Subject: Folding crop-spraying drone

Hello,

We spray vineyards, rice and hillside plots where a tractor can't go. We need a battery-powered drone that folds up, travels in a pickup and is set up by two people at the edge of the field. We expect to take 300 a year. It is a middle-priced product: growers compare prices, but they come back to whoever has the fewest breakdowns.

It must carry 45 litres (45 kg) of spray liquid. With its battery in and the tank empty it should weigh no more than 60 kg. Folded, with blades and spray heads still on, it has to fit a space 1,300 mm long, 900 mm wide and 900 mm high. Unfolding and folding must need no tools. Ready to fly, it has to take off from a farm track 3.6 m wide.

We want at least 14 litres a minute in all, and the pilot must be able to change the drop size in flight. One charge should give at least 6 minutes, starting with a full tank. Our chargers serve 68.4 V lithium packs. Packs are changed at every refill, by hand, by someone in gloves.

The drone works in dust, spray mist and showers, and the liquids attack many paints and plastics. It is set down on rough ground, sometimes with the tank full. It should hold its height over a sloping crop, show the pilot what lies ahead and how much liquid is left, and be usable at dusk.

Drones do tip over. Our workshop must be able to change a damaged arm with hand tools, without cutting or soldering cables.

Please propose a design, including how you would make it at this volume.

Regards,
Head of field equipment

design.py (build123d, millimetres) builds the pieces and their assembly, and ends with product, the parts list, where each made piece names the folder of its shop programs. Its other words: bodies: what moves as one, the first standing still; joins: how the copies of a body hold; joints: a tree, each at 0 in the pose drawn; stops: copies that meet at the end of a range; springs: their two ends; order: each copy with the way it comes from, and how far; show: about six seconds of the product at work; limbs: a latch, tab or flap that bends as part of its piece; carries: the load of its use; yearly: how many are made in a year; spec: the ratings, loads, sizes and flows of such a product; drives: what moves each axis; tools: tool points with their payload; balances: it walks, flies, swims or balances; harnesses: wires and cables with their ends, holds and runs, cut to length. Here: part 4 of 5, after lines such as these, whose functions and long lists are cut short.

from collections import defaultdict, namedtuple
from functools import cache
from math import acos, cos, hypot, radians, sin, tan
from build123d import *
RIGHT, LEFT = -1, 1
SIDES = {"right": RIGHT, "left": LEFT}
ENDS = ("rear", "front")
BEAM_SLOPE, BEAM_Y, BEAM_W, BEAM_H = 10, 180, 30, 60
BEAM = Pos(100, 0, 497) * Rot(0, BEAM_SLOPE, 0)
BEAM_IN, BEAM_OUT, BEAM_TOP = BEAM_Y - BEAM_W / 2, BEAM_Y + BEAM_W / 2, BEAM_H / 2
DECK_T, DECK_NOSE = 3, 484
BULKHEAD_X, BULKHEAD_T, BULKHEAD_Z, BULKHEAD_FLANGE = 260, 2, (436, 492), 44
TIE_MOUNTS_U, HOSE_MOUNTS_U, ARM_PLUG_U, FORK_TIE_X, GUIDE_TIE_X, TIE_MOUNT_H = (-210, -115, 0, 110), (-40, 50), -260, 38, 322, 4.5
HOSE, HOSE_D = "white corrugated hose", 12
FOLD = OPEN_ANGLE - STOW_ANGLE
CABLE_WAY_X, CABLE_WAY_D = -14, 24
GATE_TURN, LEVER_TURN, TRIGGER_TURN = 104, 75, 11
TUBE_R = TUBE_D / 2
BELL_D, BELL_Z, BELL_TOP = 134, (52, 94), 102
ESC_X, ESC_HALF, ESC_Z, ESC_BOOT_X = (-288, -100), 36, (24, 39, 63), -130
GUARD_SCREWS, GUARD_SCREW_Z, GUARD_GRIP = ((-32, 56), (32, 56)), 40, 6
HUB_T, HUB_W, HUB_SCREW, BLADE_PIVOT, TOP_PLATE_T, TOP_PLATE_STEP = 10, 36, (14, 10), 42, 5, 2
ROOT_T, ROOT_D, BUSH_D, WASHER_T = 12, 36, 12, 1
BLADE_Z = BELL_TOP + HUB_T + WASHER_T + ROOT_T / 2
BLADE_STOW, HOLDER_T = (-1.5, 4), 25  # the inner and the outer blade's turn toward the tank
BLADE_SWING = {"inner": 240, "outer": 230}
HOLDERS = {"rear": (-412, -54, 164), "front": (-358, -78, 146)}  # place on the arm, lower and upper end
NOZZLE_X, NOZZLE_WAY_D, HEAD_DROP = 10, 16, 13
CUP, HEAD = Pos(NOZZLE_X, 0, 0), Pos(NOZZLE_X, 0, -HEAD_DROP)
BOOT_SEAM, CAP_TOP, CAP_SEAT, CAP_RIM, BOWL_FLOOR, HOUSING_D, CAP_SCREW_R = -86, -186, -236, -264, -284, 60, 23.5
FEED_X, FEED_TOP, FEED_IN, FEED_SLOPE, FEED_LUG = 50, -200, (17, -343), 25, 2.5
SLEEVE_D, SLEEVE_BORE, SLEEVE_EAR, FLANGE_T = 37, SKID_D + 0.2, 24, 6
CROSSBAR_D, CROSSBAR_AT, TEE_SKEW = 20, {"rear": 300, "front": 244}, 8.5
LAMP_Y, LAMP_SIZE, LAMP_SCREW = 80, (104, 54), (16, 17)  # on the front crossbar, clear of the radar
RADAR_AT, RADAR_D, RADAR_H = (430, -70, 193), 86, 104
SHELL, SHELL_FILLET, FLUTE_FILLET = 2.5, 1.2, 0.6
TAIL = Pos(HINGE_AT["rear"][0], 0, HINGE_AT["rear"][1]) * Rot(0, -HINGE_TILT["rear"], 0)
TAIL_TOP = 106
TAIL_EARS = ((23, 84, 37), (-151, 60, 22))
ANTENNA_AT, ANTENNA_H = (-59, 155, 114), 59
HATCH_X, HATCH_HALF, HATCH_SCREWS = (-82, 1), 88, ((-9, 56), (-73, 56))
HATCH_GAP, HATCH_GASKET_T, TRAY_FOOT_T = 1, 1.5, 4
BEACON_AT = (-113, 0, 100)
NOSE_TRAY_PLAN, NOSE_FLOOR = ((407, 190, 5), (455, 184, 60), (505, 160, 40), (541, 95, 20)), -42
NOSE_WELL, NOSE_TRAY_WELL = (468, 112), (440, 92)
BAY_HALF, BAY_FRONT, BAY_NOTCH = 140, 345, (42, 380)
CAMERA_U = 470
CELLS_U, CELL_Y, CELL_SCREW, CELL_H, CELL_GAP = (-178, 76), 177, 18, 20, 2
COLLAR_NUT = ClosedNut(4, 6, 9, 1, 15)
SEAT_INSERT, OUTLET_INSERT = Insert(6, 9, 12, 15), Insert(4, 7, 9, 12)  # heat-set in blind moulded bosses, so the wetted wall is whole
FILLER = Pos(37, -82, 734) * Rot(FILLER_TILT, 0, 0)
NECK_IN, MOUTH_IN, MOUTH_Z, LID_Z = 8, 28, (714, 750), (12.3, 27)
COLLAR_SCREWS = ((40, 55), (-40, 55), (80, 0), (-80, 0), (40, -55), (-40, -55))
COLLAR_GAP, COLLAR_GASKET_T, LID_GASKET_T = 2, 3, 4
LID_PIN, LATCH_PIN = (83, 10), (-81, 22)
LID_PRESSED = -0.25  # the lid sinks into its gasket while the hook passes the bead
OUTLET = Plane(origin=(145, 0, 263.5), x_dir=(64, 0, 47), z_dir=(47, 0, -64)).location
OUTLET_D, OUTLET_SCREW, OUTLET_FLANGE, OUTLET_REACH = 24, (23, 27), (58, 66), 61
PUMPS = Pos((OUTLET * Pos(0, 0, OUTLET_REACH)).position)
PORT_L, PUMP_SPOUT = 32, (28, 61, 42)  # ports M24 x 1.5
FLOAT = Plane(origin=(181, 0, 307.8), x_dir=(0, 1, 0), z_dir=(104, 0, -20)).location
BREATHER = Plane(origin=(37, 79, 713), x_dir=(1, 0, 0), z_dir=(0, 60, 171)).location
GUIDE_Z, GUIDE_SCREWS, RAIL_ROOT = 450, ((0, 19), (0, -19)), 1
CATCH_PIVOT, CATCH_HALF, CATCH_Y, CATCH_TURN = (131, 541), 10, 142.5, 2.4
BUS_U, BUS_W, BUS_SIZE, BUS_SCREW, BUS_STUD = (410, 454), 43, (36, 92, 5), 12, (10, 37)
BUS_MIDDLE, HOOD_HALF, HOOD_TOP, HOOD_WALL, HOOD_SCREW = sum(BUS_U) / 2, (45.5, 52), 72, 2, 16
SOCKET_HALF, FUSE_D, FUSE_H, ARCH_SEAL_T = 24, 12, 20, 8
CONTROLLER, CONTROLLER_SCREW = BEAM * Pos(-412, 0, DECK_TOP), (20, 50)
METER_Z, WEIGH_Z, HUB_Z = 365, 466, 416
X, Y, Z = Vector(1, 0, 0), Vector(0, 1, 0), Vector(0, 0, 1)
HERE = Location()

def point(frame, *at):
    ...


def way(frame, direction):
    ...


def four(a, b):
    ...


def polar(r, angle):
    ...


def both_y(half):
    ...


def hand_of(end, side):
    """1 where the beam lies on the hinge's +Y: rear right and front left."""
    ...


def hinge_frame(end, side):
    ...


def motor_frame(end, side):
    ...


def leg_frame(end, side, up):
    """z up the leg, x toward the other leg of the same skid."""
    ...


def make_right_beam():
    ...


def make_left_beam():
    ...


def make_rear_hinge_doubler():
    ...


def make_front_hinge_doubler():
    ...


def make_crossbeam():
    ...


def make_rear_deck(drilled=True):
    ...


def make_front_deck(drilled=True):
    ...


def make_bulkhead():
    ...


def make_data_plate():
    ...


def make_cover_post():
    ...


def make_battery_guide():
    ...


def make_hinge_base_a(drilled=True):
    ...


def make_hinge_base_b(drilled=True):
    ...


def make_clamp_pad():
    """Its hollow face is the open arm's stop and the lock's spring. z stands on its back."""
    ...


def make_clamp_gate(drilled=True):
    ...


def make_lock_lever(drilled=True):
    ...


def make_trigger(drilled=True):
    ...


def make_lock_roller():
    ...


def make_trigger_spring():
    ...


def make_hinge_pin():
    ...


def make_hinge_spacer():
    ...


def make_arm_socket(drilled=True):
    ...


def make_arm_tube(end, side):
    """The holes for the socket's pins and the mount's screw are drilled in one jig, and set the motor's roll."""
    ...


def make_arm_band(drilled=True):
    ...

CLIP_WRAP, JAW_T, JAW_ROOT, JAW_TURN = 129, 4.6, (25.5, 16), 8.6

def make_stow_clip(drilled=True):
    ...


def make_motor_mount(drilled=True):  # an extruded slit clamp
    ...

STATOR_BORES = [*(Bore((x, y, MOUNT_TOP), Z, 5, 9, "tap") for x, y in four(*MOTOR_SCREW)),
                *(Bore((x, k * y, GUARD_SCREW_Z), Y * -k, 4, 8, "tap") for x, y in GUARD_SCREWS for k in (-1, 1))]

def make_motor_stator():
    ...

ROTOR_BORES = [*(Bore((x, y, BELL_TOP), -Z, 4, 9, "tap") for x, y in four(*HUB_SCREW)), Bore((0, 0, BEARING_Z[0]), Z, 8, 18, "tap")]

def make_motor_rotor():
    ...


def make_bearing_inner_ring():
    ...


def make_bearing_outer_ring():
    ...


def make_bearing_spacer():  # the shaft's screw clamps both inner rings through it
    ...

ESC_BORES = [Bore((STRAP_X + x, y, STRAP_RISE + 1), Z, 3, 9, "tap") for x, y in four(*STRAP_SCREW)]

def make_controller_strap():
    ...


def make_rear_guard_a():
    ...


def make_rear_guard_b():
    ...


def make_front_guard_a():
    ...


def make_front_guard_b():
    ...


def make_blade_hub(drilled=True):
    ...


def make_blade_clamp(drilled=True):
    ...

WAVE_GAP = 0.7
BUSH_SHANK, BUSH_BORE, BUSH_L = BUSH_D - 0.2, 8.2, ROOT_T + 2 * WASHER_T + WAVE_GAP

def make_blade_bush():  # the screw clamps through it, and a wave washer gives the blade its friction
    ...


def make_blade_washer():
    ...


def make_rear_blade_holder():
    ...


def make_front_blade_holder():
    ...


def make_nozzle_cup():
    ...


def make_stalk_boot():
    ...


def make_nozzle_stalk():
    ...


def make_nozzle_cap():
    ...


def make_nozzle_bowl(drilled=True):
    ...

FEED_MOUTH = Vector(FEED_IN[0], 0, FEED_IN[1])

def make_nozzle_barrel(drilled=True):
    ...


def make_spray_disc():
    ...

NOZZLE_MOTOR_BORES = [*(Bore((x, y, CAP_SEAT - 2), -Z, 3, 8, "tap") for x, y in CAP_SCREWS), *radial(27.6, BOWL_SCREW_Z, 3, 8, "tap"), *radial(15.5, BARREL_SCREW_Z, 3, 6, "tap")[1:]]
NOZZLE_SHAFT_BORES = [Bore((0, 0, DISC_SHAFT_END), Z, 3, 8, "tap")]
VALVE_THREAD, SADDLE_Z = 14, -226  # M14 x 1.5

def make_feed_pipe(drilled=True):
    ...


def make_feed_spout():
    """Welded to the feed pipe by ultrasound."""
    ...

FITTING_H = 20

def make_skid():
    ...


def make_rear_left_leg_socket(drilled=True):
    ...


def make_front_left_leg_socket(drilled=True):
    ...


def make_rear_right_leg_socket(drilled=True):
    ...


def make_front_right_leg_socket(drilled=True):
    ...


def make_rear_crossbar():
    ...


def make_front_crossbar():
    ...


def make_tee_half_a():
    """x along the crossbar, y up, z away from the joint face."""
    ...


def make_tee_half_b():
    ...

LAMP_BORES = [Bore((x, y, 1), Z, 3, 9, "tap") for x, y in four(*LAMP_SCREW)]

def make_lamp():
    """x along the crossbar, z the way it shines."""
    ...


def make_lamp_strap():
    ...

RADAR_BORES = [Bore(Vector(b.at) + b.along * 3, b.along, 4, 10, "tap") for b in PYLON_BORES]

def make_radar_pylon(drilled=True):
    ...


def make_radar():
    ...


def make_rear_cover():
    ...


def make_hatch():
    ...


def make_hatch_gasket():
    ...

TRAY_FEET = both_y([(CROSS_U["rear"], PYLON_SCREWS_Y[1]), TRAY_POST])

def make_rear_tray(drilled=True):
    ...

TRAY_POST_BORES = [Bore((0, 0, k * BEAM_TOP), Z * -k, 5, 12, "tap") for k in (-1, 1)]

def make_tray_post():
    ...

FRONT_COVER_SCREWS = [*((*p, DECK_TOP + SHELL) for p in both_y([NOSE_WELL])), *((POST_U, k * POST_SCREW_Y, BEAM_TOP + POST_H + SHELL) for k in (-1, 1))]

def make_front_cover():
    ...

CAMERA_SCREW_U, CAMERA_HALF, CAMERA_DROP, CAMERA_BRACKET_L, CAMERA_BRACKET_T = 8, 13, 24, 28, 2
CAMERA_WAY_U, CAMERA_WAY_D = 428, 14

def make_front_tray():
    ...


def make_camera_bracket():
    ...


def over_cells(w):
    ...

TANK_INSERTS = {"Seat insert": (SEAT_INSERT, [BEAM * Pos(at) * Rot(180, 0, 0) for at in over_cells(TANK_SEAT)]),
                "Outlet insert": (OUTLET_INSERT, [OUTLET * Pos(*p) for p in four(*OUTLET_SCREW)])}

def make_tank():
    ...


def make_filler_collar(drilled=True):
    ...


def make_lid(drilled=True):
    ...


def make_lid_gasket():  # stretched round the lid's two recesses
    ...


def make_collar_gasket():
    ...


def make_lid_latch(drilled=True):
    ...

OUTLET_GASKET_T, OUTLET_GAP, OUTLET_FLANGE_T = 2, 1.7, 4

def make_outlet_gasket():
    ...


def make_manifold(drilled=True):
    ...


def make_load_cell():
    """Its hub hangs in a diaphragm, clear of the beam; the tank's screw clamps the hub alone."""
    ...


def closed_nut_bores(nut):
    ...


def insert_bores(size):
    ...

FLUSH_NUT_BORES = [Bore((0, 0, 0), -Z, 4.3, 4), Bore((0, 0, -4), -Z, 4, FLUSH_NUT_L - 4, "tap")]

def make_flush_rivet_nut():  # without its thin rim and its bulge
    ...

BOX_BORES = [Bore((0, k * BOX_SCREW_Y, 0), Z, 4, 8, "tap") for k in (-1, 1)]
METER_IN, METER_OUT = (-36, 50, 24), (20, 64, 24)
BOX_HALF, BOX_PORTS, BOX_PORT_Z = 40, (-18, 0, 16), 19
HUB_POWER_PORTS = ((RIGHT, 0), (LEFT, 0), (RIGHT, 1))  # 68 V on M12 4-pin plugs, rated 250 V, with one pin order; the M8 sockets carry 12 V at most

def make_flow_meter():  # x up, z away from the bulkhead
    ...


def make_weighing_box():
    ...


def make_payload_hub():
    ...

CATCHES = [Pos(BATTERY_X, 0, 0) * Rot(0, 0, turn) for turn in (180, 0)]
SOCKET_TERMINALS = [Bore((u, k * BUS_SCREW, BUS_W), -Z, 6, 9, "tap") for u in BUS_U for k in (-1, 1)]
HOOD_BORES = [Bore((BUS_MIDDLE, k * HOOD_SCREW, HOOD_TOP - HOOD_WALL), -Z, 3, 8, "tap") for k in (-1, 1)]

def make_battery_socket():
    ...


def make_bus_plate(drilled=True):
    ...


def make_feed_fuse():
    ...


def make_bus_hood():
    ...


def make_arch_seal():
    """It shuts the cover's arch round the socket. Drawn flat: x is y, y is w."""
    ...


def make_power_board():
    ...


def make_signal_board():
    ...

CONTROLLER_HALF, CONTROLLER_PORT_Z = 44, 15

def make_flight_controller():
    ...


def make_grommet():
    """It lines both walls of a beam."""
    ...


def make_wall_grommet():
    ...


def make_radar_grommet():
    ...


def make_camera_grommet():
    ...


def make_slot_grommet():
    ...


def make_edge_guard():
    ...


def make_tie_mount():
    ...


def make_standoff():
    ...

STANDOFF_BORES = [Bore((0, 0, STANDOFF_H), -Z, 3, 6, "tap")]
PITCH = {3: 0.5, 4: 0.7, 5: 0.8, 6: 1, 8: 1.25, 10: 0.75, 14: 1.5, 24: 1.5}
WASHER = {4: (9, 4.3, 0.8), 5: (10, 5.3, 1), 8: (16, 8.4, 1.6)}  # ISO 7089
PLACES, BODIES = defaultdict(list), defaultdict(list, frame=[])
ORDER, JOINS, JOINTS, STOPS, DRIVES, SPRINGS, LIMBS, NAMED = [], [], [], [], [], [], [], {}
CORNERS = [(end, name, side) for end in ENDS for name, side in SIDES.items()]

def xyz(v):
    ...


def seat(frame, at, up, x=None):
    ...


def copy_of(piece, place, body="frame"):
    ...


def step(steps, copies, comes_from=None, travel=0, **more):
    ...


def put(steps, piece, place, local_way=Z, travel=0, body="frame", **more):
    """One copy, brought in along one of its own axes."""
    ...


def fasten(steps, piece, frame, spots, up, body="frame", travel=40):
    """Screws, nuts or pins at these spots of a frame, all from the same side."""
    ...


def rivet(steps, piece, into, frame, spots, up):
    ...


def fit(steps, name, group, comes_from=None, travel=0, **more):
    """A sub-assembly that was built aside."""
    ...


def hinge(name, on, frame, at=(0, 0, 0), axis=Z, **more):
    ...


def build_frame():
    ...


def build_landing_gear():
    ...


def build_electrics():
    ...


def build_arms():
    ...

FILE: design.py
def build_rotors():
    for end, name, side in CORNERS[::-1]:
        tag, hand, motor = f"{end} {name}", hand_of(end, side), motor_frame(end, side)
        arm, rotor = f"{tag} arm", f"{tag} rotor"
        for half, k in (("A", 1), ("B", -1)):
            put(ORDER, f"{end.title()} guard {half}", motor, Y * k, 75, arm)
            fasten(ORDER, "Guard bush", motor, [(x, k * y, GUARD_SCREW_Z) for x, y in GUARD_SCREWS], Y * k, arm, 45)
            fasten(ORDER, "Button screw M4x12", motor, [(x, k * (y + GUARD_GRIP), GUARD_SCREW_Z) for x, y in GUARD_SCREWS], Y * k, arm, 45)
        NAMED[tag, "hub"] = put(ORDER, "Blade hub", motor * Pos(0, 0, BELL_TOP), Z, 20, rotor)
        hub_top, pivots = BELL_TOP + HUB_T, lambda z: [(0, k * BLADE_PIVOT, z) for k in (hand, -hand)]
        fasten(ORDER, "Button screw M4x16", motor, [(*p, hub_top) for p in four(*HUB_SCREW)], Z, rotor)
        fasten(ORDER, "Blade bush", motor, pivots(hub_top), Z, rotor)
        washers = fasten(ORDER, "Blade washer", motor, pivots(hub_top), Z, rotor)
        for (which, k, stowed), washer in zip((("inner", hand, BLADE_STOW[0]), ("outer", -hand, BLADE_STOW[1])), washers):
            joint, place = f"{tag} {which} blade", motor * Pos(0, k * BLADE_PIVOT, BLADE_Z) * Rot(0, 0, 180 - hand * stowed)
            blade = put(ORDER, "Blade CW" if hand > 0 else "Blade CCW", place, Z, 16, joint)
            OPEN_BLADES[joint] = 90 - stowed * k * hand
            hinge(joint, rotor, place, axis=Z * -k, range=[0, BLADE_SWING[which]], after={**joint_named(arm)["after"], arm: FOLD}, holds_by=[washer, blade])
        fasten(ORDER, "Blade washer", motor, pivots(BLADE_Z + ROOT_T / 2), Z, rotor)
        plate_z = hub_top + BUSH_L
        fasten(ORDER, "Wave washer", motor, pivots(plate_z - WAVE_GAP), Z, rotor)
        put(ORDER, "Blade clamp", motor * Pos(0, 0, plate_z), Z, 20, rotor)
        fasten(ORDER, "Washer M8", motor, pivots(plate_z + TOP_PLATE_T), Z, rotor)
        fasten(ORDER, "Screw M8x30", motor, pivots(plate_z + TOP_PLATE_T + WASHER[8][2]), Z, rotor)
        holder = seat(motor, (HOLDERS[end][0], 0, 0), X * hand, Y * hand) * Pos(0, 0, -HOLDER_T / 2)
        put(ORDER, f"{end.title()} blade holder", holder, -X, 150, f"{tag} holder")
        JOINTS.append({"name": f"{tag} holder", "type": "slide", "on": arm, "moves": f"{tag} holder", "at": xyz(holder.position), "axis": xyz(way(holder, -X)), "range": [0, 150], "loose": True})


def build_covers():
    put(ORDER, "Bus hood", BEAM, Z, 50)
    fasten(ORDER, "Button screw M3x8", BEAM, [Vector(b.at) + Z * HOOD_WALL for b in HOOD_BORES], Z)
    JOINS.append([put(ORDER, "Arch seal", seat(BEAM, (BAY_NOTCH[1] - 2, 0, 0), X, Y), Y, 40), "Battery socket-1", "glue"])
    put(ORDER, "Rear tray", TAIL, path=[xyz(way(TAIL, Vector(x, 0, z))) for x, z in ((-4, -24), (-28, -16), (-8, -30), (-100, -40))])
    for piece, below in (("Washer M5", 0), ("Screw M5x12", WASHER[5][2])):
        fasten(ORDER, piece, BEAM, [(u, y, -BEAM_TOP - TRAY_FOOT_T - below) for u, y in TRAY_FEET], -Z, travel=50)
    steps = []
    put(steps, "Rear cover", TAIL)
    for piece, at in (*(("GNSS antenna", (x, y, ANTENNA_AT[2])) for x, y in both_y([ANTENNA_AT[:2]])), ("Status beacon", BEACON_AT)):
        put(steps, piece, TAIL * Pos(at), Z, 20)
        put(steps, "Thin nut M10", seat(TAIL, Vector(at) - Z * SHELL, -Z, X), Z, 100)
    fit(ORDER, "rear cover", steps, way(TAIL, Z), 80)
    ears = [(x, k * y, z) for x, y, z in TAIL_EARS for k in (-1, 1)]
    fasten(ORDER, "Screw M4x12", TAIL, [(x, y, z + 3) for x, y, z in ears], Z)
    fasten(ORDER, "Lock nut M4", TAIL, [(x, y, z - 3) for x, y, z in ears], -Z, travel=15)
    put(ORDER, "Hatch gasket", TAIL * Pos(0, 0, TAIL_TOP), Z, 20)
    put(ORDER, "Hatch", TAIL * Pos(0, 0, TAIL_TOP + HATCH_GAP), Z, 20)
    fasten(ORDER, "Tapping screw 2.9x9.5", TAIL, [(*p, TAIL_TOP + HATCH_GAP + 2) for p in both_y(HATCH_SCREWS)], Z)
    steps, bracket = [], BEAM * Pos(CAMERA_U, 0, NOSE_FLOOR) * Rot(180, 0, 0)
    put(steps, "Front tray", BEAM)
    JOINS.append([put(steps, "Camera grommet", seat(BEAM, (CAMERA_WAY_U, 0, NOSE_FLOOR), -Z), Z, 20), "Front tray-1", "press"])
    put(steps, "Camera bracket", bracket, Z, 20)
    fasten(steps, "Screw M3x10", bracket, [(k * CAMERA_SCREW_U, 0, CAMERA_BRACKET_T) for k in (-1, 1)], Z)
    fasten(steps, "Lock nut M3", bracket, [(k * CAMERA_SCREW_U, 0, -SHELL) for k in (-1, 1)], -Z)
    NAMED["Camera"] = Pos(point(bracket, 0, 0, CAMERA_DROP))
    put(steps, "Camera", NAMED["Camera"], -Z, 40)
    fasten(steps, "Screw M4x35", bracket, [(0, CAMERA_HALF + CAMERA_BRACKET_T, CAMERA_DROP)], Y)
    fasten(steps, "Lock nut M4", bracket, [(0, -CAMERA_HALF - CAMERA_BRACKET_T, CAMERA_DROP)], -Y)
    fit(ORDER, "front tray", steps, way(BEAM, Vector(1, 0, -2).normalized()), 100)
    fasten(ORDER, "Screw M4x12", BEAM, [(*p, BEAM_TOP - SHELL) for p in both_y([NOSE_TRAY_WELL])], -Z, travel=85)
    put(ORDER, "Front cover", BEAM, Z, 70)
    fasten(ORDER, "Button screw M4x12", BEAM, FRONT_COVER_SCREWS, Z, travel=70)


def tank_group():
    steps, lid_steps = [], []
    tank = put(steps, "Tank", HERE)
    for piece, (_, places) in TANK_INSERTS.items():
        JOINS.extend([tank, put(steps, piece, place, Z, 30), "press"] for place in places)
    rivet(steps, "Collar rivet nut", tank, FILLER, [(*p, -COLLAR_GAP) for p in COLLAR_SCREWS], Z)
    put(steps, "Outlet gasket", OUTLET, Z, 20)
    put(steps, "Manifold", PUMPS, way(OUTLET, Z), 30)
    for piece, z in (("Washer M4", 0), ("Screw M4x16", WASHER[4][2])):
        fasten(steps, piece, OUTLET, [(*p, OUTLET_GAP + OUTLET_FLANGE_T + z) for p in four(*OUTLET_SCREW)], Z, travel=22)
    for name, side in SIDES.items():
        port = seat(PUMPS, Y * (side * PORT_L), Y * side, X)
        unit = NAMED[name, "pump"] = copy_of(f"{name.title()} pump", port), copy_of("Pump impeller", port, f"{name} pump")
        step(steps, unit, Y * side, 30)
        hinge(f"{name} pump", "frame", port, (0, 0, 60))
        DRIVES.append({"joint": f"{name} pump", "by": unit, "rated": 0.06, "peak": 0.15, "speed": 54000})
    seal = put(steps, "Switch seal", FLOAT, Z, 20)
    JOINS.extend([[seal, tank, "press"], [put(steps, "Level switch", FLOAT, Z, 70), seal, "press"], [put(steps, "Breather valve", BREATHER, Z, 30), tank, "press"]])
    put(steps, "Collar gasket", FILLER * Pos(0, 0, -COLLAR_GAP), Z, 20)
    collar = put(steps, "Filler collar", FILLER, Z, 20)
    fasten(steps, "Button screw M4x16", FILLER, [(*p, 3) for p in COLLAR_SCREWS], Z)
    JOINS.append([put(steps, "Filler strainer", FILLER, Z, 100), collar, "rests"])
    lid = put(lid_steps, "Lid", FILLER, body="lid")
    JOINS.append([put(lid_steps, "Lid gasket", FILLER * Pos(0, 0, LID_Z[1] - SHELL - LID_GASKET_T), -Z, 30, "lid"), lid, "press"])
    fit(steps, "lid", lid_steps, way(FILLER, Z), 50)
    JOINS.append([fasten(steps, "Knurled pin 3x60", FILLER, [(-30, *LID_PIN)], X, travel=65)[0], collar, "press"])
    latch = put(steps, "Lid latch", FILLER, body="lid latch", path=[xyz(way(FILLER, move)) for move in (Z * -1, Y * -30)])
    JOINS.append([fasten(steps, "Knurled pin 3x36", FILLER, [(-18, *LATCH_PIN)], X, "lid latch", 65)[0], latch, "press"])
    hinge("lid", "frame", FILLER, (0, *LID_PIN), -X, range=[LID_PRESSED, 195], after={"lid latch": 45}, holds_by=[latch, collar])
    hinge("lid latch", "lid", FILLER, (0, *LATCH_PIN), -X, range=[0, 135], after={"lid": LID_PRESSED}, holds_by=[latch, collar])  # the gasket pulls the hook's groove onto the bead
    return steps


def fit_battery():
    pack, catches = copy_of("Battery", HERE), []
    for name, place in zip(SIDES, CATCHES):
        catch = copy_of("Battery catch", place, f"{name} battery catch")
        catches.append(catch)
        hinge(f"{name} battery catch", "frame", place, (0, *CATCH_PIVOT), -X, range=[0, CATCH_TURN], holds_by=[pack, catch])
    step(ORDER, [pack, *catches], Z, 320)  # the guides press the catches in by their ramps
    JOINS.extend([pack, f"Battery guide-{k}", "rests"] for k in (1, 2))


def joint_named(name):
    return next(j for j in JOINTS if j["name"] == name)


OPEN_BLADES = {}
build_frame()
build_landing_gear()
build_electrics()
build_arms()
build_covers()
fit(ORDER, "tank", tank_group(), Z, 600)
fasten(ORDER, "Screw M6x30", BEAM, over_cells(BEAM_TOP + CELL_GAP), -Z, travel=100)
put(ORDER, "Drain cap", seat(PUMPS, X * PORT_L, X), Z, 20)
build_rotors()
fit_battery()


# ---------------------------------------------------------------- wiring and hoses
# 68 V from the battery, whose own switch cuts all drives: bus plates -> four speed controllers by the arm harnesses -> motors by the phase leads.
# An arm takes 47 A in laden hover, 60 A in a climb and 135 A for seconds.
# 68 V, 17 A from a 25 A fuse on the plus plate by the feed to the power board: 3 A fuse -> payload hub -> pumps; 20 A fuse -> right trunk -> signal board, 10 A fuses -> nozzles.
# 12 V, 1 A each from three step-down converters: radar and camera; lamp; flight controller. 5 V, 60 mA: beacon.
# The payload hub makes 12 V for flow meter and weighing box, and reports the level switch on the CAN bus.
# One CAN bus commands the speed controllers, the other links pumps, nozzles and sensors; both run in the left trunk.
# The covers only shed rain: the boards are varnished, and their signal sockets are sealed JST JWPF, 100 V 3 A.
CAN, MOTOR_CAN = ("CANH", "CANL"), ("GND", "ESC_H", "ESC_L")
SENSOR, PUMP_LINE, BRIDGE = ("+12V", "GND", *CAN), ("PUMPS", "GND", *CAN), ("EXC_P", "EXC_N", "SIG_P", "SIG_N")
TRUNK = (*CAN, *MOTOR_CAN, "LAMP_ON", "VIDEO", "GND")
CAMERA_LINE, BEACON_LINE = (*SENSOR[:2], "VIDEO"), ("GND", "+5V", "LED")
# Like sockets on one board carry the same supply on the same pins; unused ways are blanked.
SOCKETS = {
    "Power": {"J1": ("GND", "BAT"), "J2": ("GND", "AUX"), "J3": (*PUMP_LINE, None, None), "J4": TRUNK, "J5": SENSOR, "J6": (*CAMERA_LINE, None), "J7": ("+12V_LAMP", "GND"), "J8": MOTOR_CAN, "J9": MOTOR_CAN},
    "Signal": {"J1": TRUNK, "J2": ("GND", "AUX"), "J3": (*TRUNK[:-1], "LED"), "J4": (None, None, *CAN), "J5": (None, None, *CAN), "J6": (*BEACON_LINE, None, None, None), "J7": ("+12V_FC", "GND"),
               "J8": MOTOR_CAN, "J9": MOTOR_CAN, "J10": ("GND", "NOZZLE_R"), "J11": ("GND", "NOZZLE_L")},
}
AMPS = {"BAT": 17, "AUX": 14.8, "PUMPS": 1.8, "NOZZLE_R": 7.3, "NOZZLE_L": 7.3, "+12V": 0.5, "+12V_LAMP": 0.85, "+12V_FC": 0.7, "+5V": 0.06}
COLOURS = {"GND": "black", "EXC_N": "black", "CANH": "white", "SIG_N": "white", "CANL": "blue", "ESC_H": "yellow", "ESC_L": "green", "SIG_P": "green", "LAMP_ON": "brown", "VIDEO": "grey", "LED": "orange"}
FREE_LENGTHS = {  # between the ends and holds of each harness in turn
    "rear phases": (26,),
    "front phases": (26,),
    "rear power": (140, 155, 178, 120, 112, 117, 97, 36.5),
    "rear arm": (53, 135, 855),
    "rear signals": (135, 100, 135, 712, 85, 548),
    "front arm": (73, 100, 220, 895),
    "nozzle hose": (190, 91, 265, 1190),
    "pump hose": (81,),
    "right trunk": (260, 97, 117, 112, 87, 348, 66, 115),
    "left trunk": (270, 97, 117, 112, 410, 66, 110),
    "front cell": (130,),
    "pump": (232,),
    "antenna": (175,),
    "feed": (77, 26, 122),
    "controller": (100,),
    "controller supply": (100,),
    "beacon": (150,),
    "payload": (388,),
    "weighing box": (115,),
    "flow meter": (135,),
    "level switch": (280,),
    "radar": (288,),
    "lamp": (265, 130, 112, 70),
    "camera": (140,),
}
BULLETS = {"pitch": 9, "amps": 90, "mm2": 14}  # sleeved 7 mm gold bullets
ESC_LEADS = ((-3.5, 15), (3.5, 15), (-1.5, 9), (0, 9), (1.5, 9))  # plus, minus and the command cable, across the boot
HARNESSES = []


def end_on(copy, by, frame, at, out, row=None, **more):
    return {"on": copy, "by": by, "at": xyz(point(frame, at)), "out": xyz(way(frame, Vector(out).normalized())), **({"row": xyz(way(frame, row))} if row else {}), **more}


def on_board(board, ref, **more):
    return {"board": f"{board} board-1", "ref": ref, "keyed": "label", **more}


def on_box(box, side, port, pins):
    frame, size = NAMED[box], 12 if box == "Payload hub" and (side, port) in HUB_POWER_PORTS else 8
    return end_on(f"{box}-1", f"M{size} {pins}", HERE, point(frame, BOX_PORTS[port], 0, BOX_PORT_Z) + Y * (side * BOX_HALF), Y * side, keyed="label")


def tied(mount, bundle):
    place = PLACES["Tie mount"][int(mount.rpartition("-")[2]) - 1]
    return {"tie": mount, "at": xyz(point(place, 0, 0, TIE_MOUNT_H + bundle / 2 + 0.2)), "along": xyz(way(place, X))}


def breakout(frame, at, along):
    return {"at": xyz(point(frame, at)), "along": xyz(way(frame, Vector(along).normalized()))}


def led(frame, side, *spots):
    return [xyz(point(frame, x, side * y, z)) for x, y, z in spots]


def cable(kind, d, start, finish, nets, first_pin=1, amps=None):
    amps = amps or max(AMPS.get(net, 0.05) for net in nets)
    return {"kind": kind, "d": d, "from": start, "to": finish,
            "cores": [[net, str(first_pin + k), str(1 + k), COLOURS.get(net, "red"), amps if net in AMPS or net == "GND" else 0.05] for k, net in enumerate(nets)]}


def harness(name, after, ends, runs, holds=None, wires=(), cables=()):
    """A run is its cover, then its ends, holds and points."""
    lengths, laid = iter(FREE_LENGTHS[name if name in FREE_LENGTHS else " ".join(word for word in name.split() if word not in SIDES)]), []
    for cover, *via in runs:
        stops = [item for stop in via[:-1] for item in ((stop, next(lengths)) if isinstance(stop, str) else (stop,))]
        laid.append({"via": [*stops, via[-1]], **({"cover": cover} if cover else {})})
    HARNESSES.append({"name": name.capitalize(), "after": after, "ends": ends, "holds": holds or {}, "runs": laid, "wires": list(wires), "cables": list(cables)})


def lead(name, after, start, finish, points, kind, d, nets=(), holds=None, **more):
    """One cable or hose between two ends."""
    harness(name, after, {"a": start, "b": finish}, [(None, "a", *points, "b")], holds,
            cables=[cable(kind, d, "a", "b", nets, **more) if nets else {"kind": kind, "d": d, "from": "a", "to": "b", **more}])


def through_hinge(end, side, z):
    """From the beam's inner wall round the hinge pin into the arm."""
    return led(hinge_frame(end, side), hand_of(end, side), (CABLE_WAY_X, 88, z / 3), (CABLE_WAY_X, 55, z / 3), (-19, 25, z), (-23, -5, z), (-10, -26, z), (25, -27, z))


def wire_arm(end, name, side):
    tag, motor, after = f"{end} {name}", motor_frame(end, side), NAMED[f"{end} {name}", "pin screw"]
    case, sink = NAMED[tag, "controller"]
    stud = (BUS_STUD[0] if end == "rear" else -BUS_STUD[0], side * BUS_STUD[1])
    ends = {pole: end_on(NAMED[pole, "studs"][stud], "ring M5", BEAM * Pos(u, 0, BUS_W), (*stud, BUS_SIZE[2]), Y * side, Z) for pole, u in zip(("plus", "minus"), BUS_U)}
    ends["esc"] = end_on(case, "lead", motor, (ESC_BOOT_X - 10.5, 0, 13), -X, Y, pins={str(k): xyz(point(motor, ESC_BOOT_X - 10.5, *at)) for k, at in enumerate(ESC_LEADS, 1)})
    power = lambda plus, minus, to: [["BAT", plus, f"{to}.1", "AWG8 silicone red", 60], ["GND", minus, f"{to}.2", "AWG8 silicone black", 60]]
    command = cable("3x0.14 twisted cable", 3, "esc", "board", MOTOR_CAN, 3)
    socket = "J8" if side == LEFT else "J9"
    harness(f"{tag} phases", after, {"esc": end_on(sink, "bullet", motor, (ESC_X[1], 0, 43), X, Y, **BULLETS), "motor": end_on(NAMED[tag, "stator"], "lead", motor, (-60, 0, 43), -X, Y, pitch=BULLETS["pitch"])},
            [(None, "esc", "motor")], wires=[[phase, f"esc.{k}", f"motor.{k}", "AWG6 silicone black", 70] for k, phase in enumerate("UVW", 1)])
    if end == "front":
        harness(f"{tag} arm", after, {**ends, "board": on_board("Power", socket)},
                [(None, "plus", *led(BEAM, side, (400, 80, 50)), "deck"), (None, "minus", *led(BEAM, side, (438, 72, 56), (412, 94, 52)), "deck"),
                 (None, "board", *led(BEAM, side, (474, 58, -10), (496, 66, 5), (498, 76, 32), (470, 80, 42), (420, 86, 38)), "deck"),
                 ("braid", "deck", *led(BEAM, side, (366, 130, 36), (354, 134, 12)), *through_hinge(end, side, 0), "esc")],
                {"deck": tied(NAMED[name, "deck ties"][0], 11)}, power("plus.1", "minus.1", "esc"), [command])
        return
    # The arm's own leads part from the frame's at a pair of bullets just inside the hinge.
    pair = tied(NAMED[name, "plug tie"][0], 11)
    bullets = lambda k, other: end_on(pair["tie"], "bullet", Pos(*pair["at"]) * Rot(0, BEAM_SLOPE, 0), (0, 0, 0), X * k, Z, mates=f"{tag.capitalize()} {other}.pair", **BULLETS)
    own_leads = ends.pop("esc")
    harness(f"{tag} power", after, {**ends, "pair": bullets(1, "arm")},
            [(None, "plus", *led(BEAM, side, (421, 80, 62), (421, 125, 56)), "deck"), (None, "minus", *led(BEAM, side, (460, 75, 53), (445, 120, 48), (420, 152, 44)), "deck"),
             ("braid", "deck", *led(BEAM, side, (355, 156, 40), (325, 155, 16)), *led(HERE, side, (400, 156, GUIDE_Z + 3)), "guide", *led(HERE, side, (261, 146, 458)), "t3", "t2", "t1", "t0"), (None, "t0", "pair")],
            {"deck": tied(NAMED[name, "deck ties"][1], 11), "guide": tied(NAMED[name, "guide tie"], 11), **{f"t{k}": tied(mount, 11) for k, mount in enumerate(NAMED[name, "ties"])}}, power("plus.1", "minus.1", "pair"))
    harness(f"{tag} arm", after, {"pair": bullets(-1, "power"), "esc": own_leads, "board": on_board("Signal", socket)},
            [(None, "pair", *led(BEAM, side, (-296, 146, -7)), "split"), (None, "board", *led(BEAM, side, (-334, 62, 74), (-314, 84, 62), (-302, 112, 24)), "split"),
             ("braid", "split", *through_hinge(end, side, 13), "esc")], {"split": breakout(BEAM, (-316, side * 133, 3), (-1, 0, 0.3))}, power("pair.1", "pair.2", "esc"), [command])
    ref, supply = ("J5", "J11") if side == LEFT else ("J4", "J10")
    aerial, nets = PLACES["Whip aerial"][int(NAMED[tag, "aerial"][-1]) - 1], SOCKETS["Signal"][supply]
    harness(f"{tag} signals", after,
            {"board": on_board("Signal", ref, fitted_in_place=True), "supply": on_board("Signal", supply, fitted_in_place=True),
             "nozzle": end_on(NAMED[tag, "nozzle"][0], "lead", motor * HEAD, (0, 0, CAP_SEAT - 2), Z),
             "radio": end_on("Flight controller-1", "SMA", CONTROLLER, (-12, side * CONTROLLER_HALF, CONTROLLER_PORT_Z), Y * side, keyed="reverse polarity"),
             "aerial": end_on(NAMED[tag, "aerial"], "SMA", aerial, (0, 0, -TUBE_R), Z)},
            [(None, "board", *led(BEAM, side, (-358, 62, 76), (-388, 85, 74), (-394, 108, 52)), "deck"), (None, "radio", *led(BEAM, side, (-420, 92, 46)), "deck"),
             (None, "supply", *led(BEAM, side, (-368, 52, 78), (-392, 80, 74), (-396, 106, 52)), "deck"),
             ("braid", "deck", *led(BEAM, side, (-340, 116, 34), (-338, 128, 10)), *through_hinge(end, side, -13), "split"),
             (None, "split", "aerial"), ("sleeve", "split", *led(motor, 1, (-130, -9, -10), (-18, -4, -6), (NOZZLE_X, 0, -32)), "nozzle")],
            {"deck": tied(NAMED[name, "deck ties"][2], 7), "split": breakout(motor, (-290, -6, -8), X)},
            [[net, f"supply.{k}", f"nozzle.{len(CAN) + k}", f"AWG18 silicone {COLOURS.get(net, 'red')}", AMPS[nets[1]]] for k, net in enumerate(nets, 1)],
            [cable("2x0.14 twisted cable", 3, "board", "nozzle", CAN, 3), {"kind": "coax RG178", "d": 1.8, "from": "radio", "to": "aerial"}])
    lead(f"{name} nozzle hose", "Drain cap-1", on_meter(side, METER_OUT, Y * side), end_on(NAMED[tag, "valve"], "fitting", motor * HEAD, (FEED_X, 0, FEED_TOP + FITTING_H), Z),
         [*led(HERE, side, (230, 120, 394), (195, 168, 422)), "t1", "t0", *led(BEAM, side, (-110, 190, -42), (-165, 207, -30), (-225, 215, 8)), "fork",
          *led(hinge_frame(end, side), hand_of(end, side), (0, 31, 0), (-26, 14, 0), (-29, -14, 0), (-6, -33, 0), (40, -30, 0)),
          *led(motor, 1, (-130, 9, -9), (-40, 4, 7), (28, 0, 9), (62, 0, -8), (72, 0, -50), (65, 0, -135))],
         HOSE, HOSE_D, holds={hold: tied(mount, HOSE_D) for hold, mount in zip(("t0", "t1", "fork"), (*NAMED[name, "hose ties"], NAMED[name, "fork tie"]))}, colour="white")


def on_meter(side, port, out):
    return end_on("Flow meter-1", "fitting", HERE, (BULKHEAD_X - port[2], side * port[1], METER_Z + port[0]), out)


def cell_lead(end, name, side):
    return end_on(NAMED[f"{end} {name}", "cell"], "lead", BEAM, (CELLS_U[ENDS.index(end)] + 10.5, side * (CELL_Y - 9.5), BEAM_TOP + 8), (1, -side, 0))

def wire_side(name, side):
    last, cell = "Flight controller-1", ("4x0.08 screened cable", 2.6)
    ends = {"rear": on_board("Signal", "J1" if side == LEFT else "J2"), "front": on_board("Power", "J4" if side == LEFT else "J2", fitted_in_place=True),
            "cell": cell_lead("rear", name, side), "box": on_box("Weighing box", side, 1, 4)}
    under_board = [(424, 64, -16)] if side == LEFT else [(425, 68, -22), (448, 52, -22)]
    on_flange = {} if side == LEFT else {"flange": tied(NAMED["flange tie"], 8)}
    harness(f"{name} trunk", last, ends,
            [("braid", "rear", *led(BEAM, side, (-344, 58, 86), (-334, 95, 76), (-328, 130, 44), (-295, 153, 20)), "t0", "t1", "t2", "t3",
              *led(HERE, side, (261, 142, 474)), *on_flange, *led(HERE, side, (335, 145, GUIDE_Z), (400, 145, GUIDE_Z - 2)), *led(BEAM, side, (335, 134, -4), (356, 104, -6), (368, 76, -6), (400, 70, -8), *under_board), "front"),
             (None, "cell", *led(BEAM, side, (-148, 155, 28)), "t1"), (None, "t3", *led(HERE, side, (238, 135, 476), (241, 100, 467)), "box")],
            {f"t{k}": tied(mount, 7) for k, mount in enumerate(NAMED[name, "upper ties"])} | on_flange,
            [[net, f"front.{k}", f"rear.{k}", f"AWG14 silicone {COLOURS.get(net, 'red')}", AMPS["AUX"]] for k, net in enumerate(SOCKETS["Power"]["J2"], 1) if side == RIGHT],
            [cable(*cell, "box", "cell", BRIDGE), *([cable("8x0.14 twisted pair cable", 4.8, "front", "rear", TRUNK)] if side == LEFT else [])])
    lead(f"front {name} cell", last, on_box("Weighing box", side, 2, 4), cell_lead("front", name, side), led(HERE, side, (240, 105, 488), (222, 142, 508)), *cell, BRIDGE)
    pump = NAMED[name, "pump"][0]
    lead(f"{name} pump", "@tank", on_box("Payload hub", side, 0, 4), end_on(pump, "lead", PUMPS, (22.5, side * 101, 13), (22.5, 0, 13)), led(HERE, side, (279, 108, 373), (262, 106, 290)),
         "4x0.25 twisted cable", 4.2, PUMP_LINE, amps=0.9)
    lead(f"{name} pump hose", "@tank", end_on(pump, "fitting", PUMPS, (PUMP_SPOUT[0], side * PUMP_SPOUT[1], PUMP_SPOUT[2]), Z), on_meter(side, METER_IN, -Z), [], HOSE, HOSE_D, colour="white")
    x, y, z = ANTENNA_AT
    lead(f"{name} antenna", "Rear tray-1", end_on(last, "SMA", CONTROLLER, (8, side * CONTROLLER_HALF, CONTROLLER_PORT_Z), Y * side, keyed="label"),
         end_on(f"GNSS antenna-{1 if side == LEFT else 2}", "lead", TAIL, (x, side * y, z - 10), -Z), led(TAIL, side, (-72, 95, 68), (-88, 130, 66), (-68, 154, 72)), "coax RG178", 1.8)


def wire_body():
    last, lamp, leg = "Flight controller-1", NAMED["Lamp"], leg_frame("front", RIGHT, 0)
    taps = {"plus": end_on("Feed fuse-1", "lead", BEAM, (BUS_U[0] + FUSE_D / 2, 0, 63), X), "minus": end_on(NAMED["feed return"], "ring M5", BEAM, (BUS_U[1], 0, BUS_W + BUS_SIZE[2]), X, Z)}
    harness("feed", last, {**taps, "board": on_board("Power", "J1")},
            [(None, "plus", *led(BEAM, 1, (440, 0, 63), (468, 0, 58)), "pair"), (None, "minus", "pair"), ("sleeve", "pair", *led(BEAM, 1, (502, -14, 26), (496, -28, -8), (480, -34, -20)), "board")],
            {"pair": breakout(BEAM, (489, -2, 47), (1, -0.2, -0.6))}, [["BAT", "plus.1", "board.2", "AWG12 silicone red", AMPS["BAT"]], ["GND", "minus.1", "board.1", "AWG12 silicone black", AMPS["BAT"]]])
    for name, ref, y, reach in (("controller", "J3", -30, 12), ("controller supply", "J7", -12, 26)):
        harness(name, last, {"board": on_board("Signal", ref), "unit": end_on(last, "lead", CONTROLLER, (26, y, CONTROLLER_PORT_Z + 2), X, Y, pitch=1.5)},
                [("twisted", "board", *led(BEAM, 1, (-340, reach, 72), (-358, y + 8, 66)), "unit")],
                wires=[[net, f"board.{k}", f"unit.{k}", f"AWG26 {COLOURS.get(net, 'red')}", AMPS["+12V_FC"] if ref == "J7" else 0.05] for k, net in enumerate(SOCKETS["Signal"][ref], 1)])
    lead("beacon", "Rear tray-1", on_board("Signal", "J6"), end_on("Status beacon-1", "lead", TAIL, Vector(BEACON_AT) - Z * 10, -Z), led(TAIL, 1, (-36, 34, 72), (-66, 34, 88), (-100, 30, 84), (-113, 12, 76)),
         "3x0.14 cable", 3, BEACON_LINE)
    lead("payload", last, on_board("Power", "J3"), on_box("Payload hub", RIGHT, 1, 4),
         [*led(BEAM, RIGHT, (426, 52, -12), (400, 64, -8), (368, 68, -12), (352, 104, -14), (332, 136, -10)), *led(HERE, RIGHT, (400, 150, GUIDE_Z - 7), (335, 150, GUIDE_Z - 7), (292, 140, 428), (281, 112, 418))],
         "4x0.25 twisted cable", 4.2, PUMP_LINE)
    lead("weighing box", last, on_box("Payload hub", RIGHT, 2, 4), on_box("Weighing box", RIGHT, 0, 4), led(HERE, RIGHT, (277, 98, 429), (261, 112, 428), (243, 98, 441)), "4x0.14 twisted cable", 3.4, SENSOR)
    lead("flow meter", last, on_box("Payload hub", LEFT, 2, 4), end_on("Flow meter-1", "lead", HERE, (BULKHEAD_X - 20, 44, METER_Z + 28), Z), led(HERE, LEFT, (276, 98, 429), (256, 104, 424), (241, 70, 419)),
         "4x0.14 twisted cable", 3.4, SENSOR)
    lead("level switch", "@tank", on_box("Payload hub", LEFT, 1, 3), end_on("Level switch-1", "lead", FLOAT, (0, 0, 12), Z), led(HERE, LEFT, (286, 112, 400), (284, 105, 345), (262, 40, 308)),
         "2x0.14 cable", 3, ("LEVEL", "GND"))
    lead("radar", last, on_board("Power", "J5", fitted_in_place=True), end_on("Radar-1", "lead", Pos(RADAR_AT), (42, 0, 16), Z), led(BEAM, RIGHT, (426, 62, -8), (405, 72, -2), (388, 70, -20), (390, 70, -50)), "4x0.14 twisted cable", 3.4, SENSOR)
    round_leg = lambda r, angle, up: xyz(point(leg, *polar(r, angle), up))
    on_bar = lambda y: {"tie": "Front crossbar-1", "at": xyz(point(lamp, LAMP_Y - y, *polar(CROSSBAR_D / 2 + 2.2, 135))), "along": xyz(Y)}
    lead("lamp", last, on_board("Power", "J7"), end_on("Lamp-1", "lead", lamp, (14, 0, 18.5), X),
         [*led(BEAM, RIGHT, (440, 66, -12), (400, 76, -13), (370, 80, -14), (359, 100, -32), (372, 120, -66)), "leg", *led(HERE, RIGHT, (523, 161, 262)), "outer", "inner"], "2x0.25 cable", 3.6, SOCKETS["Power"]["J7"],
         {"leg": {"tie": "Front right leg socket-1", "at": round_leg(SLEEVE_D / 2 + 2.2, 225, 345), "along": xyz(way(leg, Z))},
          "outer": on_bar(-110), "inner": on_bar(0)})
    lead("camera", "Hatch-1", on_board("Power", "J6"), end_on("Camera-1", "lead", NAMED["Camera"], (-16, 0, 0), -X), led(BEAM, LEFT, (434, 36, -12), (428, 4, -30), (428, 0, -48)), "3x0.14 screened cable", 3.2, CAMERA_LINE)


for corner in CORNERS:
    wire_arm(*corner)
for beam_side in SIDES.items():
    wire_side(*beam_side)
wire_body()

# ---------------------------------------------------------------- pieces
BLACK, BLACK_METAL, GREY_METAL, ORANGE, GREY, STEEL = "#2f2f31 plastic", "#333335 paint", "#8a8a8c paint", "#f58238 plastic", "#77777a plastic", "stainless steel"
ANODISED = "#333335 anodised"
NYLON, CASTING, BAR, SHEET = "PA6-GF30", "aluminium A356", "aluminium 6061-T6", "aluminium 5052-H32"  # the castings are heat treated to T6


def threads(bores):
    return [{"male": False, "d": b.d, "pitch": PITCH[b.d], "from": xyz(b.at), "to": xyz(Vector(b.at) + Vector(b.along) * b.depth)} for b in bores if b.kind == "tap"]


def male(d, length):
    return [{"male": True, "d": d, "pitch": PITCH[d], "from": [0, 0, 0], "to": [0, 0, -length]}]


def made(material, finish, *names):
    return {name: {"folder": name.lower().replace(" ", "_"), "material": material, "finish": finish} for name in names}


def bought(what, material, finish, grams, threaded=()):
    return {"bought": what, "material": material, "finish": finish, "grams": grams, **({"threads": threaded} if threaded else {})}


STANDARDS = {"Screw": "ISO4762", "Button screw": "ISO7380", "Tapping screw": "TAPPING", "Washer": "ISO7089", "Lock nut": "ISO10511", "Dowel": "ISO2338"}
PINS = {"Knurled pin": "pin with a knurled end", "Headed pin": "round-head pin, knurled under the head,"}
MOTOR_UNIT = "brushless outrunner motor 134 mm for 56 inch rotors, 68 V 45 KV, 3.5 kW, 8 kW peak"
CONTROLLER_UNIT = "potted FOC speed controller 18S 68 V 90 A, 150 A peak, CAN"
NOZZLE_UNIT = "sealed brushless atomiser motor 68 V 500 W 14000 rpm with CAN driver"
PUMP_UNIT = "impeller pump 8 L/min with brushless motor 68 V 60 W, CAN driver and sealed union"
BATTERY_UNIT = "lithium battery pack 18S 68.4 V 30 Ah 15C, 20C for 10 s, with BMS protection, thermistor, switch and sprung release catches"
PIECES = {
    **made(BAR, ANODISED, "Right beam", "Left beam", "Crossbeam", "Cover post", "Motor mount", "Blade clamp", "Nozzle stalk", "Rear crossbar", "Front crossbar", "Rear hinge doubler", "Front hinge doubler"),
    **made(BAR, BLACK_METAL, "Skid"),
    **made(BAR, "#8a8a8c anodised", "Blade hub"),
    **made(SHEET, ANODISED, "Rear deck", "Front deck", "Bulkhead", "Data plate", "Camera bracket"),
    **made(CASTING, BLACK_METAL, "Hinge base A", "Hinge base B", "Arm socket", "Lock lever", "Clamp gate", "Trigger", *(f"{end.title()} {name} leg socket" for end, name, _ in CORNERS)),
    **made("stainless steel 303", STEEL, "Lock roller", "Blade bush", "Bearing spacer"),
    **made("alloy steel 42CrMo4", "nickel", "Hinge pin"),
    **made("stainless steel 304", STEEL, "Trigger spring"),
    **made("FR4", "green plastic", "Power board", "Signal board"),
    **made("copper", "copper", "Bus plate"),
    **made("PA6-GF30 V0", BLACK, "Bus hood"),
    **made(NYLON, BLACK, "Battery guide", "Stow clip", "Arm band", "Controller strap", "Lamp strap", "Tee half A", "Tee half B", "Radar pylon", "Nozzle cup", "Nozzle cap", "Nozzle bowl", "Nozzle barrel", "Manifold", "Feed pipe", "Feed spout"),
    **made("acetal (POM)", BLACK, "Hinge spacer", "Spray disc"),
    **made("PTFE", BLACK, "Blade washer"),
    **made("ASA", ORANGE, "Rear cover", "Hatch", "Front cover"),
    **made("ASA", GREY, "Rear tray", "Front tray"),
    **made("HDPE", "#ececee plastic", "Tank"),
    **made("PP", "#48484b plastic", "Filler collar", "Lid", "Lid latch"),
    **made("foam", "#7d7b78 foam", "Rear guard A", "Rear guard B", "Front guard A", "Front guard B"),  # expanded polypropylene
    **made("foam", "#434344 foam", "Rear blade holder", "Front blade holder"),  # EVA
    **made("rubber EPDM", "black rubber", "Clamp pad", "Stalk boot", "Outlet gasket"),
    **made("foam", "black foam", "Lid gasket", "Collar gasket", "Hatch gasket", "Arch seal"),  # closed-cell EPDM sponge
    **{f"{end.title()} {name} arm tube": bought(f"woven carbon fibre tube 50 x 46, cut, chamfered and drilled for the {end} {name} arm", "carbon fibre", "#38383a plastic", 385) for end, name, _ in CORNERS},
    **{f"Blade {hand}": bought(f"folding propeller blade 56 x 20 inch {hand}, carbon-filled nylon", NYLON, "#3c3f47 plastic", 215) for hand in ("CW", "CCW")},
    "Motor stator": bought(MOTOR_UNIT, "aluminium", GREY_METAL, 1150, threads(STATOR_BORES)),
    "Motor rotor": bought(MOTOR_UNIT, "steel", GREY_METAL, 640, threads(ROTOR_BORES)),
    "Bearing inner ring": {"bought": "BEARING 6003"},
    "Bearing outer ring": {"bought": "BEARING 6003"},
    "Shaft washer": bought("washer 8.4 x 22 x 2", "stainless steel", STEEL, 5),
    "Controller case": bought(CONTROLLER_UNIT, NYLON, BLACK, 230, threads(ESC_BORES)),
    "Controller heat sink": bought(CONTROLLER_UNIT, "aluminium", "#77777a paint", 330),
    "Nozzle motor": bought(NOZZLE_UNIT, "aluminium", BLACK_METAL, 300, threads(NOZZLE_MOTOR_BORES)),
    "Nozzle motor shaft": bought(NOZZLE_UNIT, "stainless steel", STEEL, 13, threads(NOZZLE_SHAFT_BORES)),
    "Right pump": bought(PUMP_UNIT, "PP", BLACK, 330, male(24, 10)),
    "Left pump": bought(PUMP_UNIT, "PP", BLACK, 330, male(24, 10)),
    "Pump impeller": bought(PUMP_UNIT, "PP", BLACK, 50),
    "Drain cap": bought("drain cap M24 x 1.5 with seal", "PP", BLACK, 45, male(24, 10)),
    "Filler strainer": bought("filler strainer basket, 30 mesh", "PP", BLACK, 40),
    "Check valve": bought("screw-in anti-drip check valve M14 x 1.5 with seal, opens at 0.2 bar, with union nut for 12 mm hose", "PA6", BLACK, 14, male(VALVE_THREAD, 8)),
    "Flow meter": bought("twin flow meter 12 V, CAN", "PP", BLACK, 220, threads(BOX_BORES)),
    "Level switch": bought("side-mounted float switch, stem 16", "PP", BLACK, 15),
    "Switch seal": bought("push-in seal 23 x 16 for a float switch", "rubber EPDM", "black rubber", 3),
    "Breather valve": bought("push-in duckbill valve for a 12 mm hole, bore 6", "rubber EPDM", "black rubber", 2),
    "Guard bush": bought("flanged spacer bush 4.2 x 6 x 6", "aluminium", BLACK_METAL, 0.5),
    "Seat insert": bought("knurled heat-set insert M6", "stainless steel", STEEL, 3.9, threads(insert_bores(SEAT_INSERT))),
    "Outlet insert": bought("knurled heat-set insert M4", "stainless steel", STEEL, 2.1, threads(insert_bores(OUTLET_INSERT))),
    "Collar rivet nut": bought("closed-end rivet nut M4 with under-head seal", "stainless steel", STEEL, 2, threads(closed_nut_bores(COLLAR_NUT))),
    "Flush rivet nut": bought("knurled thin-head rivet nut M4", "stainless steel", STEEL, 1, threads(FLUSH_NUT_BORES)),
    "Load cell": bought("flanged pancake load cell 50 kg with through hub", "aluminium", BLACK_METAL, 40),
    "Weighing box": bought("load cell junction box with amplifier 12 V, CAN", "PA6", BLACK, 90, threads(BOX_BORES)),
    "Payload hub": bought("sealed payload hub 68 V with 12 V converter and CAN node for a level switch, 3 x M12, 3 x M8", "PA6", BLACK, 110, threads(BOX_BORES)),
    "Battery": bought(BATTERY_UNIT, "PC", "#2b2b2e plastic", 13400),
    "Battery catch": bought(BATTERY_UNIT, NYLON, BLACK, 50),
    "Battery socket": bought("blade battery socket with floating contacts 100 V 450 A, 600 A for 10 s", NYLON, BLACK, 200, threads(SOCKET_TERMINALS + HOOD_BORES)),
    "Feed fuse": bought("potted stud-mount fuse 25 A 125 V DC, 10 kA, stud M5, with AWG12 lead", "PA6", BLACK, 8, male(5, BUS_SIZE[2] - 0.5)),
    "Flight controller": bought("sealed flight controller 12 V 8 W with damped IMUs, barometer, RTK receiver, radio and potted leads", "aluminium", GREY_METAL, 180),
    "GNSS antenna": bought("RTK helix antenna in its cap, stud M10", "ASA", BLACK, 35, male(10, 10)),
    "Status beacon": bought("status LED module 5 V 0.3 W, stud M10", "PC", "#3a3a3c plastic", 20, male(10, 10)),
    "Whip aerial": bought("2.4 GHz whip aerial on a tube saddle", "PC", BLACK, 28),
    "Radar": bought("24 GHz terrain and obstacle radar 12 V 6 W, CAN", "PC", "#3a3a3c plastic", 420, threads(RADAR_BORES)),
    "Lamp": bought("LED work lamp 12 V 10 W, 1000 lm in a 60 degree beam, with saddle for a 20 mm tube", "aluminium", "#48484a paint", 150, threads(LAMP_BORES)),
    "Camera": bought("FPV camera 12 V 2 W", "aluminium", BLACK_METAL, 40),
    "Grommet": bought("sleeve grommet 24 x 21 x 30", "rubber EPDM", "black rubber", 4),
    "Wall grommet": bought("sleeve grommet 24 x 21 x 5", "rubber EPDM", "black rubber", 1),
    "Radar grommet": bought("sleeve grommet 12 x 9 x 12", "rubber EPDM", "black rubber", 1),
    "Nozzle grommet": bought("sleeve grommet 16 x 13 x 9", "rubber EPDM", "black rubber", 1),
    "Camera grommet": bought("sleeve grommet 14 x 11 x 4", "rubber EPDM", "black rubber", 1),
    "Slot grommet": bought("rectangular grommet for a 30 x 40 hole in 2 mm sheet", "rubber EPDM", "black rubber", 2),
    "Edge guard": bought("self-adhesive rubber edge guard, angle 4 x 8", "rubber EPDM", "black rubber", 1),
    "Tie mount": bought("self-adhesive cable tie mount 19 x 19", "PA6", BLACK, 1),
    "Standoff": bought("hexagon standoff M3 x 8, male and female", "brass", "brass", 2, male(3, DECK_T) + threads(STANDOFF_BORES)),
    "Tray post": bought("hexagon standoff M5 x 60, female at both ends", "aluminium", GREY_METAL, 13, threads(TRAY_POST_BORES)),
    **{name: {"bought": f"{PINS[kind]} {size}", "material": "stainless steel", "finish": STEEL} for name in PLACES for kind, _, size in [name.rpartition(" ")] if kind in PINS},
    "Wave washer": bought("wave washer 13 x 24 of 0.5 spring strip, three waves, 1.1 high when free", "stainless spring steel 301", STEEL, 1.3),
    "Thin nut M10": {"bought": "ISO4035 M10x0.75"},
    **{name: {"bought": f"{STANDARDS[kind]} {size}", "finish": STEEL} for name in PLACES for kind, _, size in [name.rpartition(" ")] if kind in STANDARDS},
}


def every(part, value, ends=ENDS):
    return {f"{end} {name} {part}": value for end, name, _ in CORNERS if end in ends}


SHOW = [
    {"move": every("holder", 150), "seconds": 0.4},
    {"move": every("trigger", TRIGGER_TURN), "seconds": 0.15},
    {"move": every("lever", LEVER_TURN) | {"lid latch": 70}, "seconds": 0.3},
    {"move": every("gate", GATE_TURN) | every("outer jaw", JAW_TURN) | every("inner jaw", JAW_TURN), "seconds": 0.3},
    {"move": every("arm", FOLD, ["rear"]) | {"lid": 110}, "seconds": 0.9},
    {"move": every("arm", FOLD, ["front"]) | {"lid": 0}, "seconds": 0.9},
    {"move": every("gate", 0) | every("outer jaw", 0) | every("inner jaw", 0), "seconds": 0.3},
    {"move": every("lever", 0) | {"lid latch": 0}, "seconds": 0.3},
    {"move": every("trigger", 0), "seconds": 0.15},
    {"move": OPEN_BLADES, "seconds": 0.6},
    {"move": {**{f"{end} {name} rotor": -1080 * hand_of(end, side) for end, name, side in CORNERS}, **every("disc", -2160, ["rear"]), "right pump": 1440, "left pump": -1440}, "seconds": 2.5, "steady": True},
]
FLOWS = [  # sump to each pump's spout; each nozzle's fitting to its disc
    *({"of": "water", "in": xyz(point(OUTLET, 0, 0, 10)), "out": xyz(point(PUMPS, PUMP_SPOUT[0], side * PUMP_SPOUT[1], PUMP_SPOUT[2] - 2)), "bore": 6} for side in SIDES.values()),
    *({"of": "water", "in": xyz(point(head, FEED_X, 0, FEED_TOP + FITTING_H - 2)), "out": xyz(point(head, FEED_MOUTH)), "bore": 6} for head in PLACES["Feed pipe"]),
]


def placed(piece, shape):
    return [place * shape for place in PLACES[piece]]


if __name__ == "__main__":
    assembly = Compound(children=[
        *placed("Right beam", make_right_beam()),  # Right beam
        *placed("Rear hinge doubler", make_rear_hinge_doubler()),  # Rear hinge doubler
        *placed("Front hinge doubler", make_front_hinge_doubler()),  # Front hinge doubler
        *placed("Hinge base A", make_hinge_base_a()),  # Hinge base A
        *placed("Clamp pad", make_clamp_pad()),  # Clamp pad
        *placed("Clamp gate", make_clamp_gate()),  # Clamp gate
        *placed("Lock lever", make_lock_lever()),  # Lock lever
        *placed("Lock roller", make_lock_roller()),  # Lock roller
        *placed("Trigger spring", make_trigger_spring()),  # Trigger spring
        *placed("Trigger", make_trigger()),  # Trigger
        *placed("Hinge base B", make_hinge_base_b()),  # Hinge base B
        *placed("Data plate", make_data_plate()),  # Data plate
        *placed("Crossbeam", make_crossbeam()),  # Crossbeam
        *placed("Left beam", make_left_beam()),  # Left beam
        *placed("Rear deck", make_rear_deck()),  # Rear deck
        *placed("Front deck", make_front_deck()),  # Front deck
        *placed("Bulkhead", make_bulkhead()),  # Bulkhead
        *placed("Battery guide", make_battery_guide()),  # Battery guide
        *placed("Cover post", make_cover_post()),  # Cover post
        *placed("Skid", make_skid()),  # Skid
        *placed("Rear right leg socket", make_rear_right_leg_socket()),  # Rear right leg socket
        *placed("Front right leg socket", make_front_right_leg_socket()),  # Front right leg socket
        *placed("Rear left leg socket", make_rear_left_leg_socket()),  # Rear left leg socket
        *placed("Front left leg socket", make_front_left_leg_socket()),  # Front left leg socket
        *placed("Rear crossbar", make_rear_crossbar()),  # Rear crossbar
        *placed("Tee half B", make_tee_half_b()),  # Tee half B
        *placed("Tee half A", make_tee_half_a()),  # Tee half A
        *placed("Front crossbar", make_front_crossbar()),  # Front crossbar
        *placed("Lamp strap", make_lamp_strap()),  # Lamp strap
        *placed("Radar pylon", make_radar_pylon()),  # Radar pylon
        *placed("Bus plate", make_bus_plate()),  # Bus plate
        *placed("Bus hood", make_bus_hood()),  # Bus hood
        *placed("Arch seal", make_arch_seal()),  # Arch seal
        *placed("Power board", make_power_board()),  # Power board
        *placed("Signal board", make_signal_board()),  # Signal board
        *placed("Arm band", make_arm_band()),  # Arm band
        *placed("Stow clip", make_stow_clip()),  # Stow clip
        *placed("Arm socket", make_arm_socket()),  # Arm socket
        *placed("Motor mount", make_motor_mount()),  # Motor mount
        *placed("Bearing spacer", make_bearing_spacer()),  # Bearing spacer
        *placed("Controller strap", make_controller_strap()),  # Controller strap
        *placed("Hinge spacer", make_hinge_spacer()),  # Hinge spacer
        *placed("Hinge pin", make_hinge_pin()),  # Hinge pin
        *placed("Nozzle bowl", make_nozzle_bowl()),  # Nozzle bowl
        *placed("Nozzle barrel", make_nozzle_barrel()),  # Nozzle barrel
        *placed("Feed pipe", make_feed_pipe()),  # Feed pipe
        *placed("Feed spout", make_feed_spout()),  # Feed spout
        *placed("Spray disc", make_spray_disc()),  # Spray disc
        *placed("Nozzle cap", make_nozzle_cap()),  # Nozzle cap
        *placed("Nozzle stalk", make_nozzle_stalk()),  # Nozzle stalk
        *placed("Stalk boot", make_stalk_boot()),  # Stalk boot
        *placed("Nozzle cup", make_nozzle_cup()),  # Nozzle cup
        *placed("Rear tray", make_rear_tray()),  # Rear tray
        *placed("Rear cover", make_rear_cover()),  # Rear cover
        *placed("Hatch gasket", make_hatch_gasket()),  # Hatch gasket
        *placed("Hatch", make_hatch()),  # Hatch
        *placed("Front tray", make_front_tray()),  # Front tray
        *placed("Camera bracket", make_camera_bracket()),  # Camera bracket
        *placed("Front cover", make_front_cover()),  # Front cover
        *placed("Tank", make_tank()),  # Tank
        *placed("Outlet gasket", make_outlet_gasket()),  # Outlet gasket
        *placed("Manifold", make_manifold()),  # Manifold
        *placed("Collar gasket", make_collar_gasket()),  # Collar gasket
        *placed("Filler collar", make_filler_collar()),  # Filler collar
        *placed("Lid", make_lid()),  # Lid
        *placed("Lid gasket", make_lid_gasket()),  # Lid gasket
        *placed("Lid latch", make_lid_latch()),  # Lid latch
        *placed("Front guard A", make_front_guard_a()),  # Front guard A
        *placed("Front guard B", make_front_guard_b()),  # Front guard B
        *placed("Blade hub", make_blade_hub()),  # Blade hub
        *placed("Blade bush", make_blade_bush()),  # Blade bush
        *placed("Blade washer", make_blade_washer()),  # Blade washer
        *placed("Blade clamp", make_blade_clamp()),  # Blade clamp
        *placed("Front blade holder", make_front_blade_holder()),  # Front blade holder
        *placed("Rear guard A", make_rear_guard_a()),  # Rear guard A
        *placed("Rear guard B", make_rear_guard_b()),  # Rear guard B
        *placed("Rear blade holder", make_rear_blade_holder()),  # Rear blade holder
        *placed("Tie mount", make_tie_mount()),  # Tie mount
        *placed("Flush rivet nut", make_flush_rivet_nut()),  # Flush rivet nut
        *placed("Grommet", make_grommet()),  # Grommet
        *placed("Wall grommet", make_wall_grommet()),  # Wall grommet
        *placed("Slot grommet", make_slot_grommet()),  # Slot grommet
        *placed("Camera grommet", make_camera_grommet()),  # Camera grommet
        *placed("Edge guard", make_edge_guard()),  # Edge guard
        *placed("Flow meter", make_flow_meter()),  # Flow meter
        *placed("Weighing box", make_weighing_box()),  # Weighing box
        *placed("Payload hub", make_payload_hub()),  # Payload hub
        *placed("Load cell", make_load_cell()),  # Load cell
        *placed("Lamp", make_lamp()),  # Lamp
        *placed("Radar grommet", make_radar_grommet()),  # Radar grommet
        *placed("Radar", make_radar()),  # Radar
        *placed("Battery socket", make_battery_socket()),  # Battery socket
        *placed("Feed fuse", make_feed_fuse()),  # Feed fuse
        *placed("Standoff", make_standoff()),  # Standoff
        *placed("Tray post", make_tray_post()),  # Tray post
        *placed("Flight controller", make_flight_controller()),  # Flight controller
        *placed("Rear right arm tube", make_arm_tube("rear", RIGHT)),  # Rear right arm tube
        *placed("Rear left arm tube", make_arm_tube("rear", LEFT)),  # Rear left arm tube
        *placed("Front right arm tube", make_arm_tube("front", RIGHT)),  # Front right arm tube
        *placed("Front left arm tube", make_arm_tube("front", LEFT)),  # Front left arm tube
        *placed("Motor stator", make_motor_stator()),  # Motor stator
        *placed("Bearing outer ring", make_bearing_outer_ring()),  # Bearing outer ring
        *placed("Bearing inner ring", make_bearing_inner_ring()),  # Bearing inner ring
        *placed("Motor rotor", make_motor_rotor()),  # Motor rotor
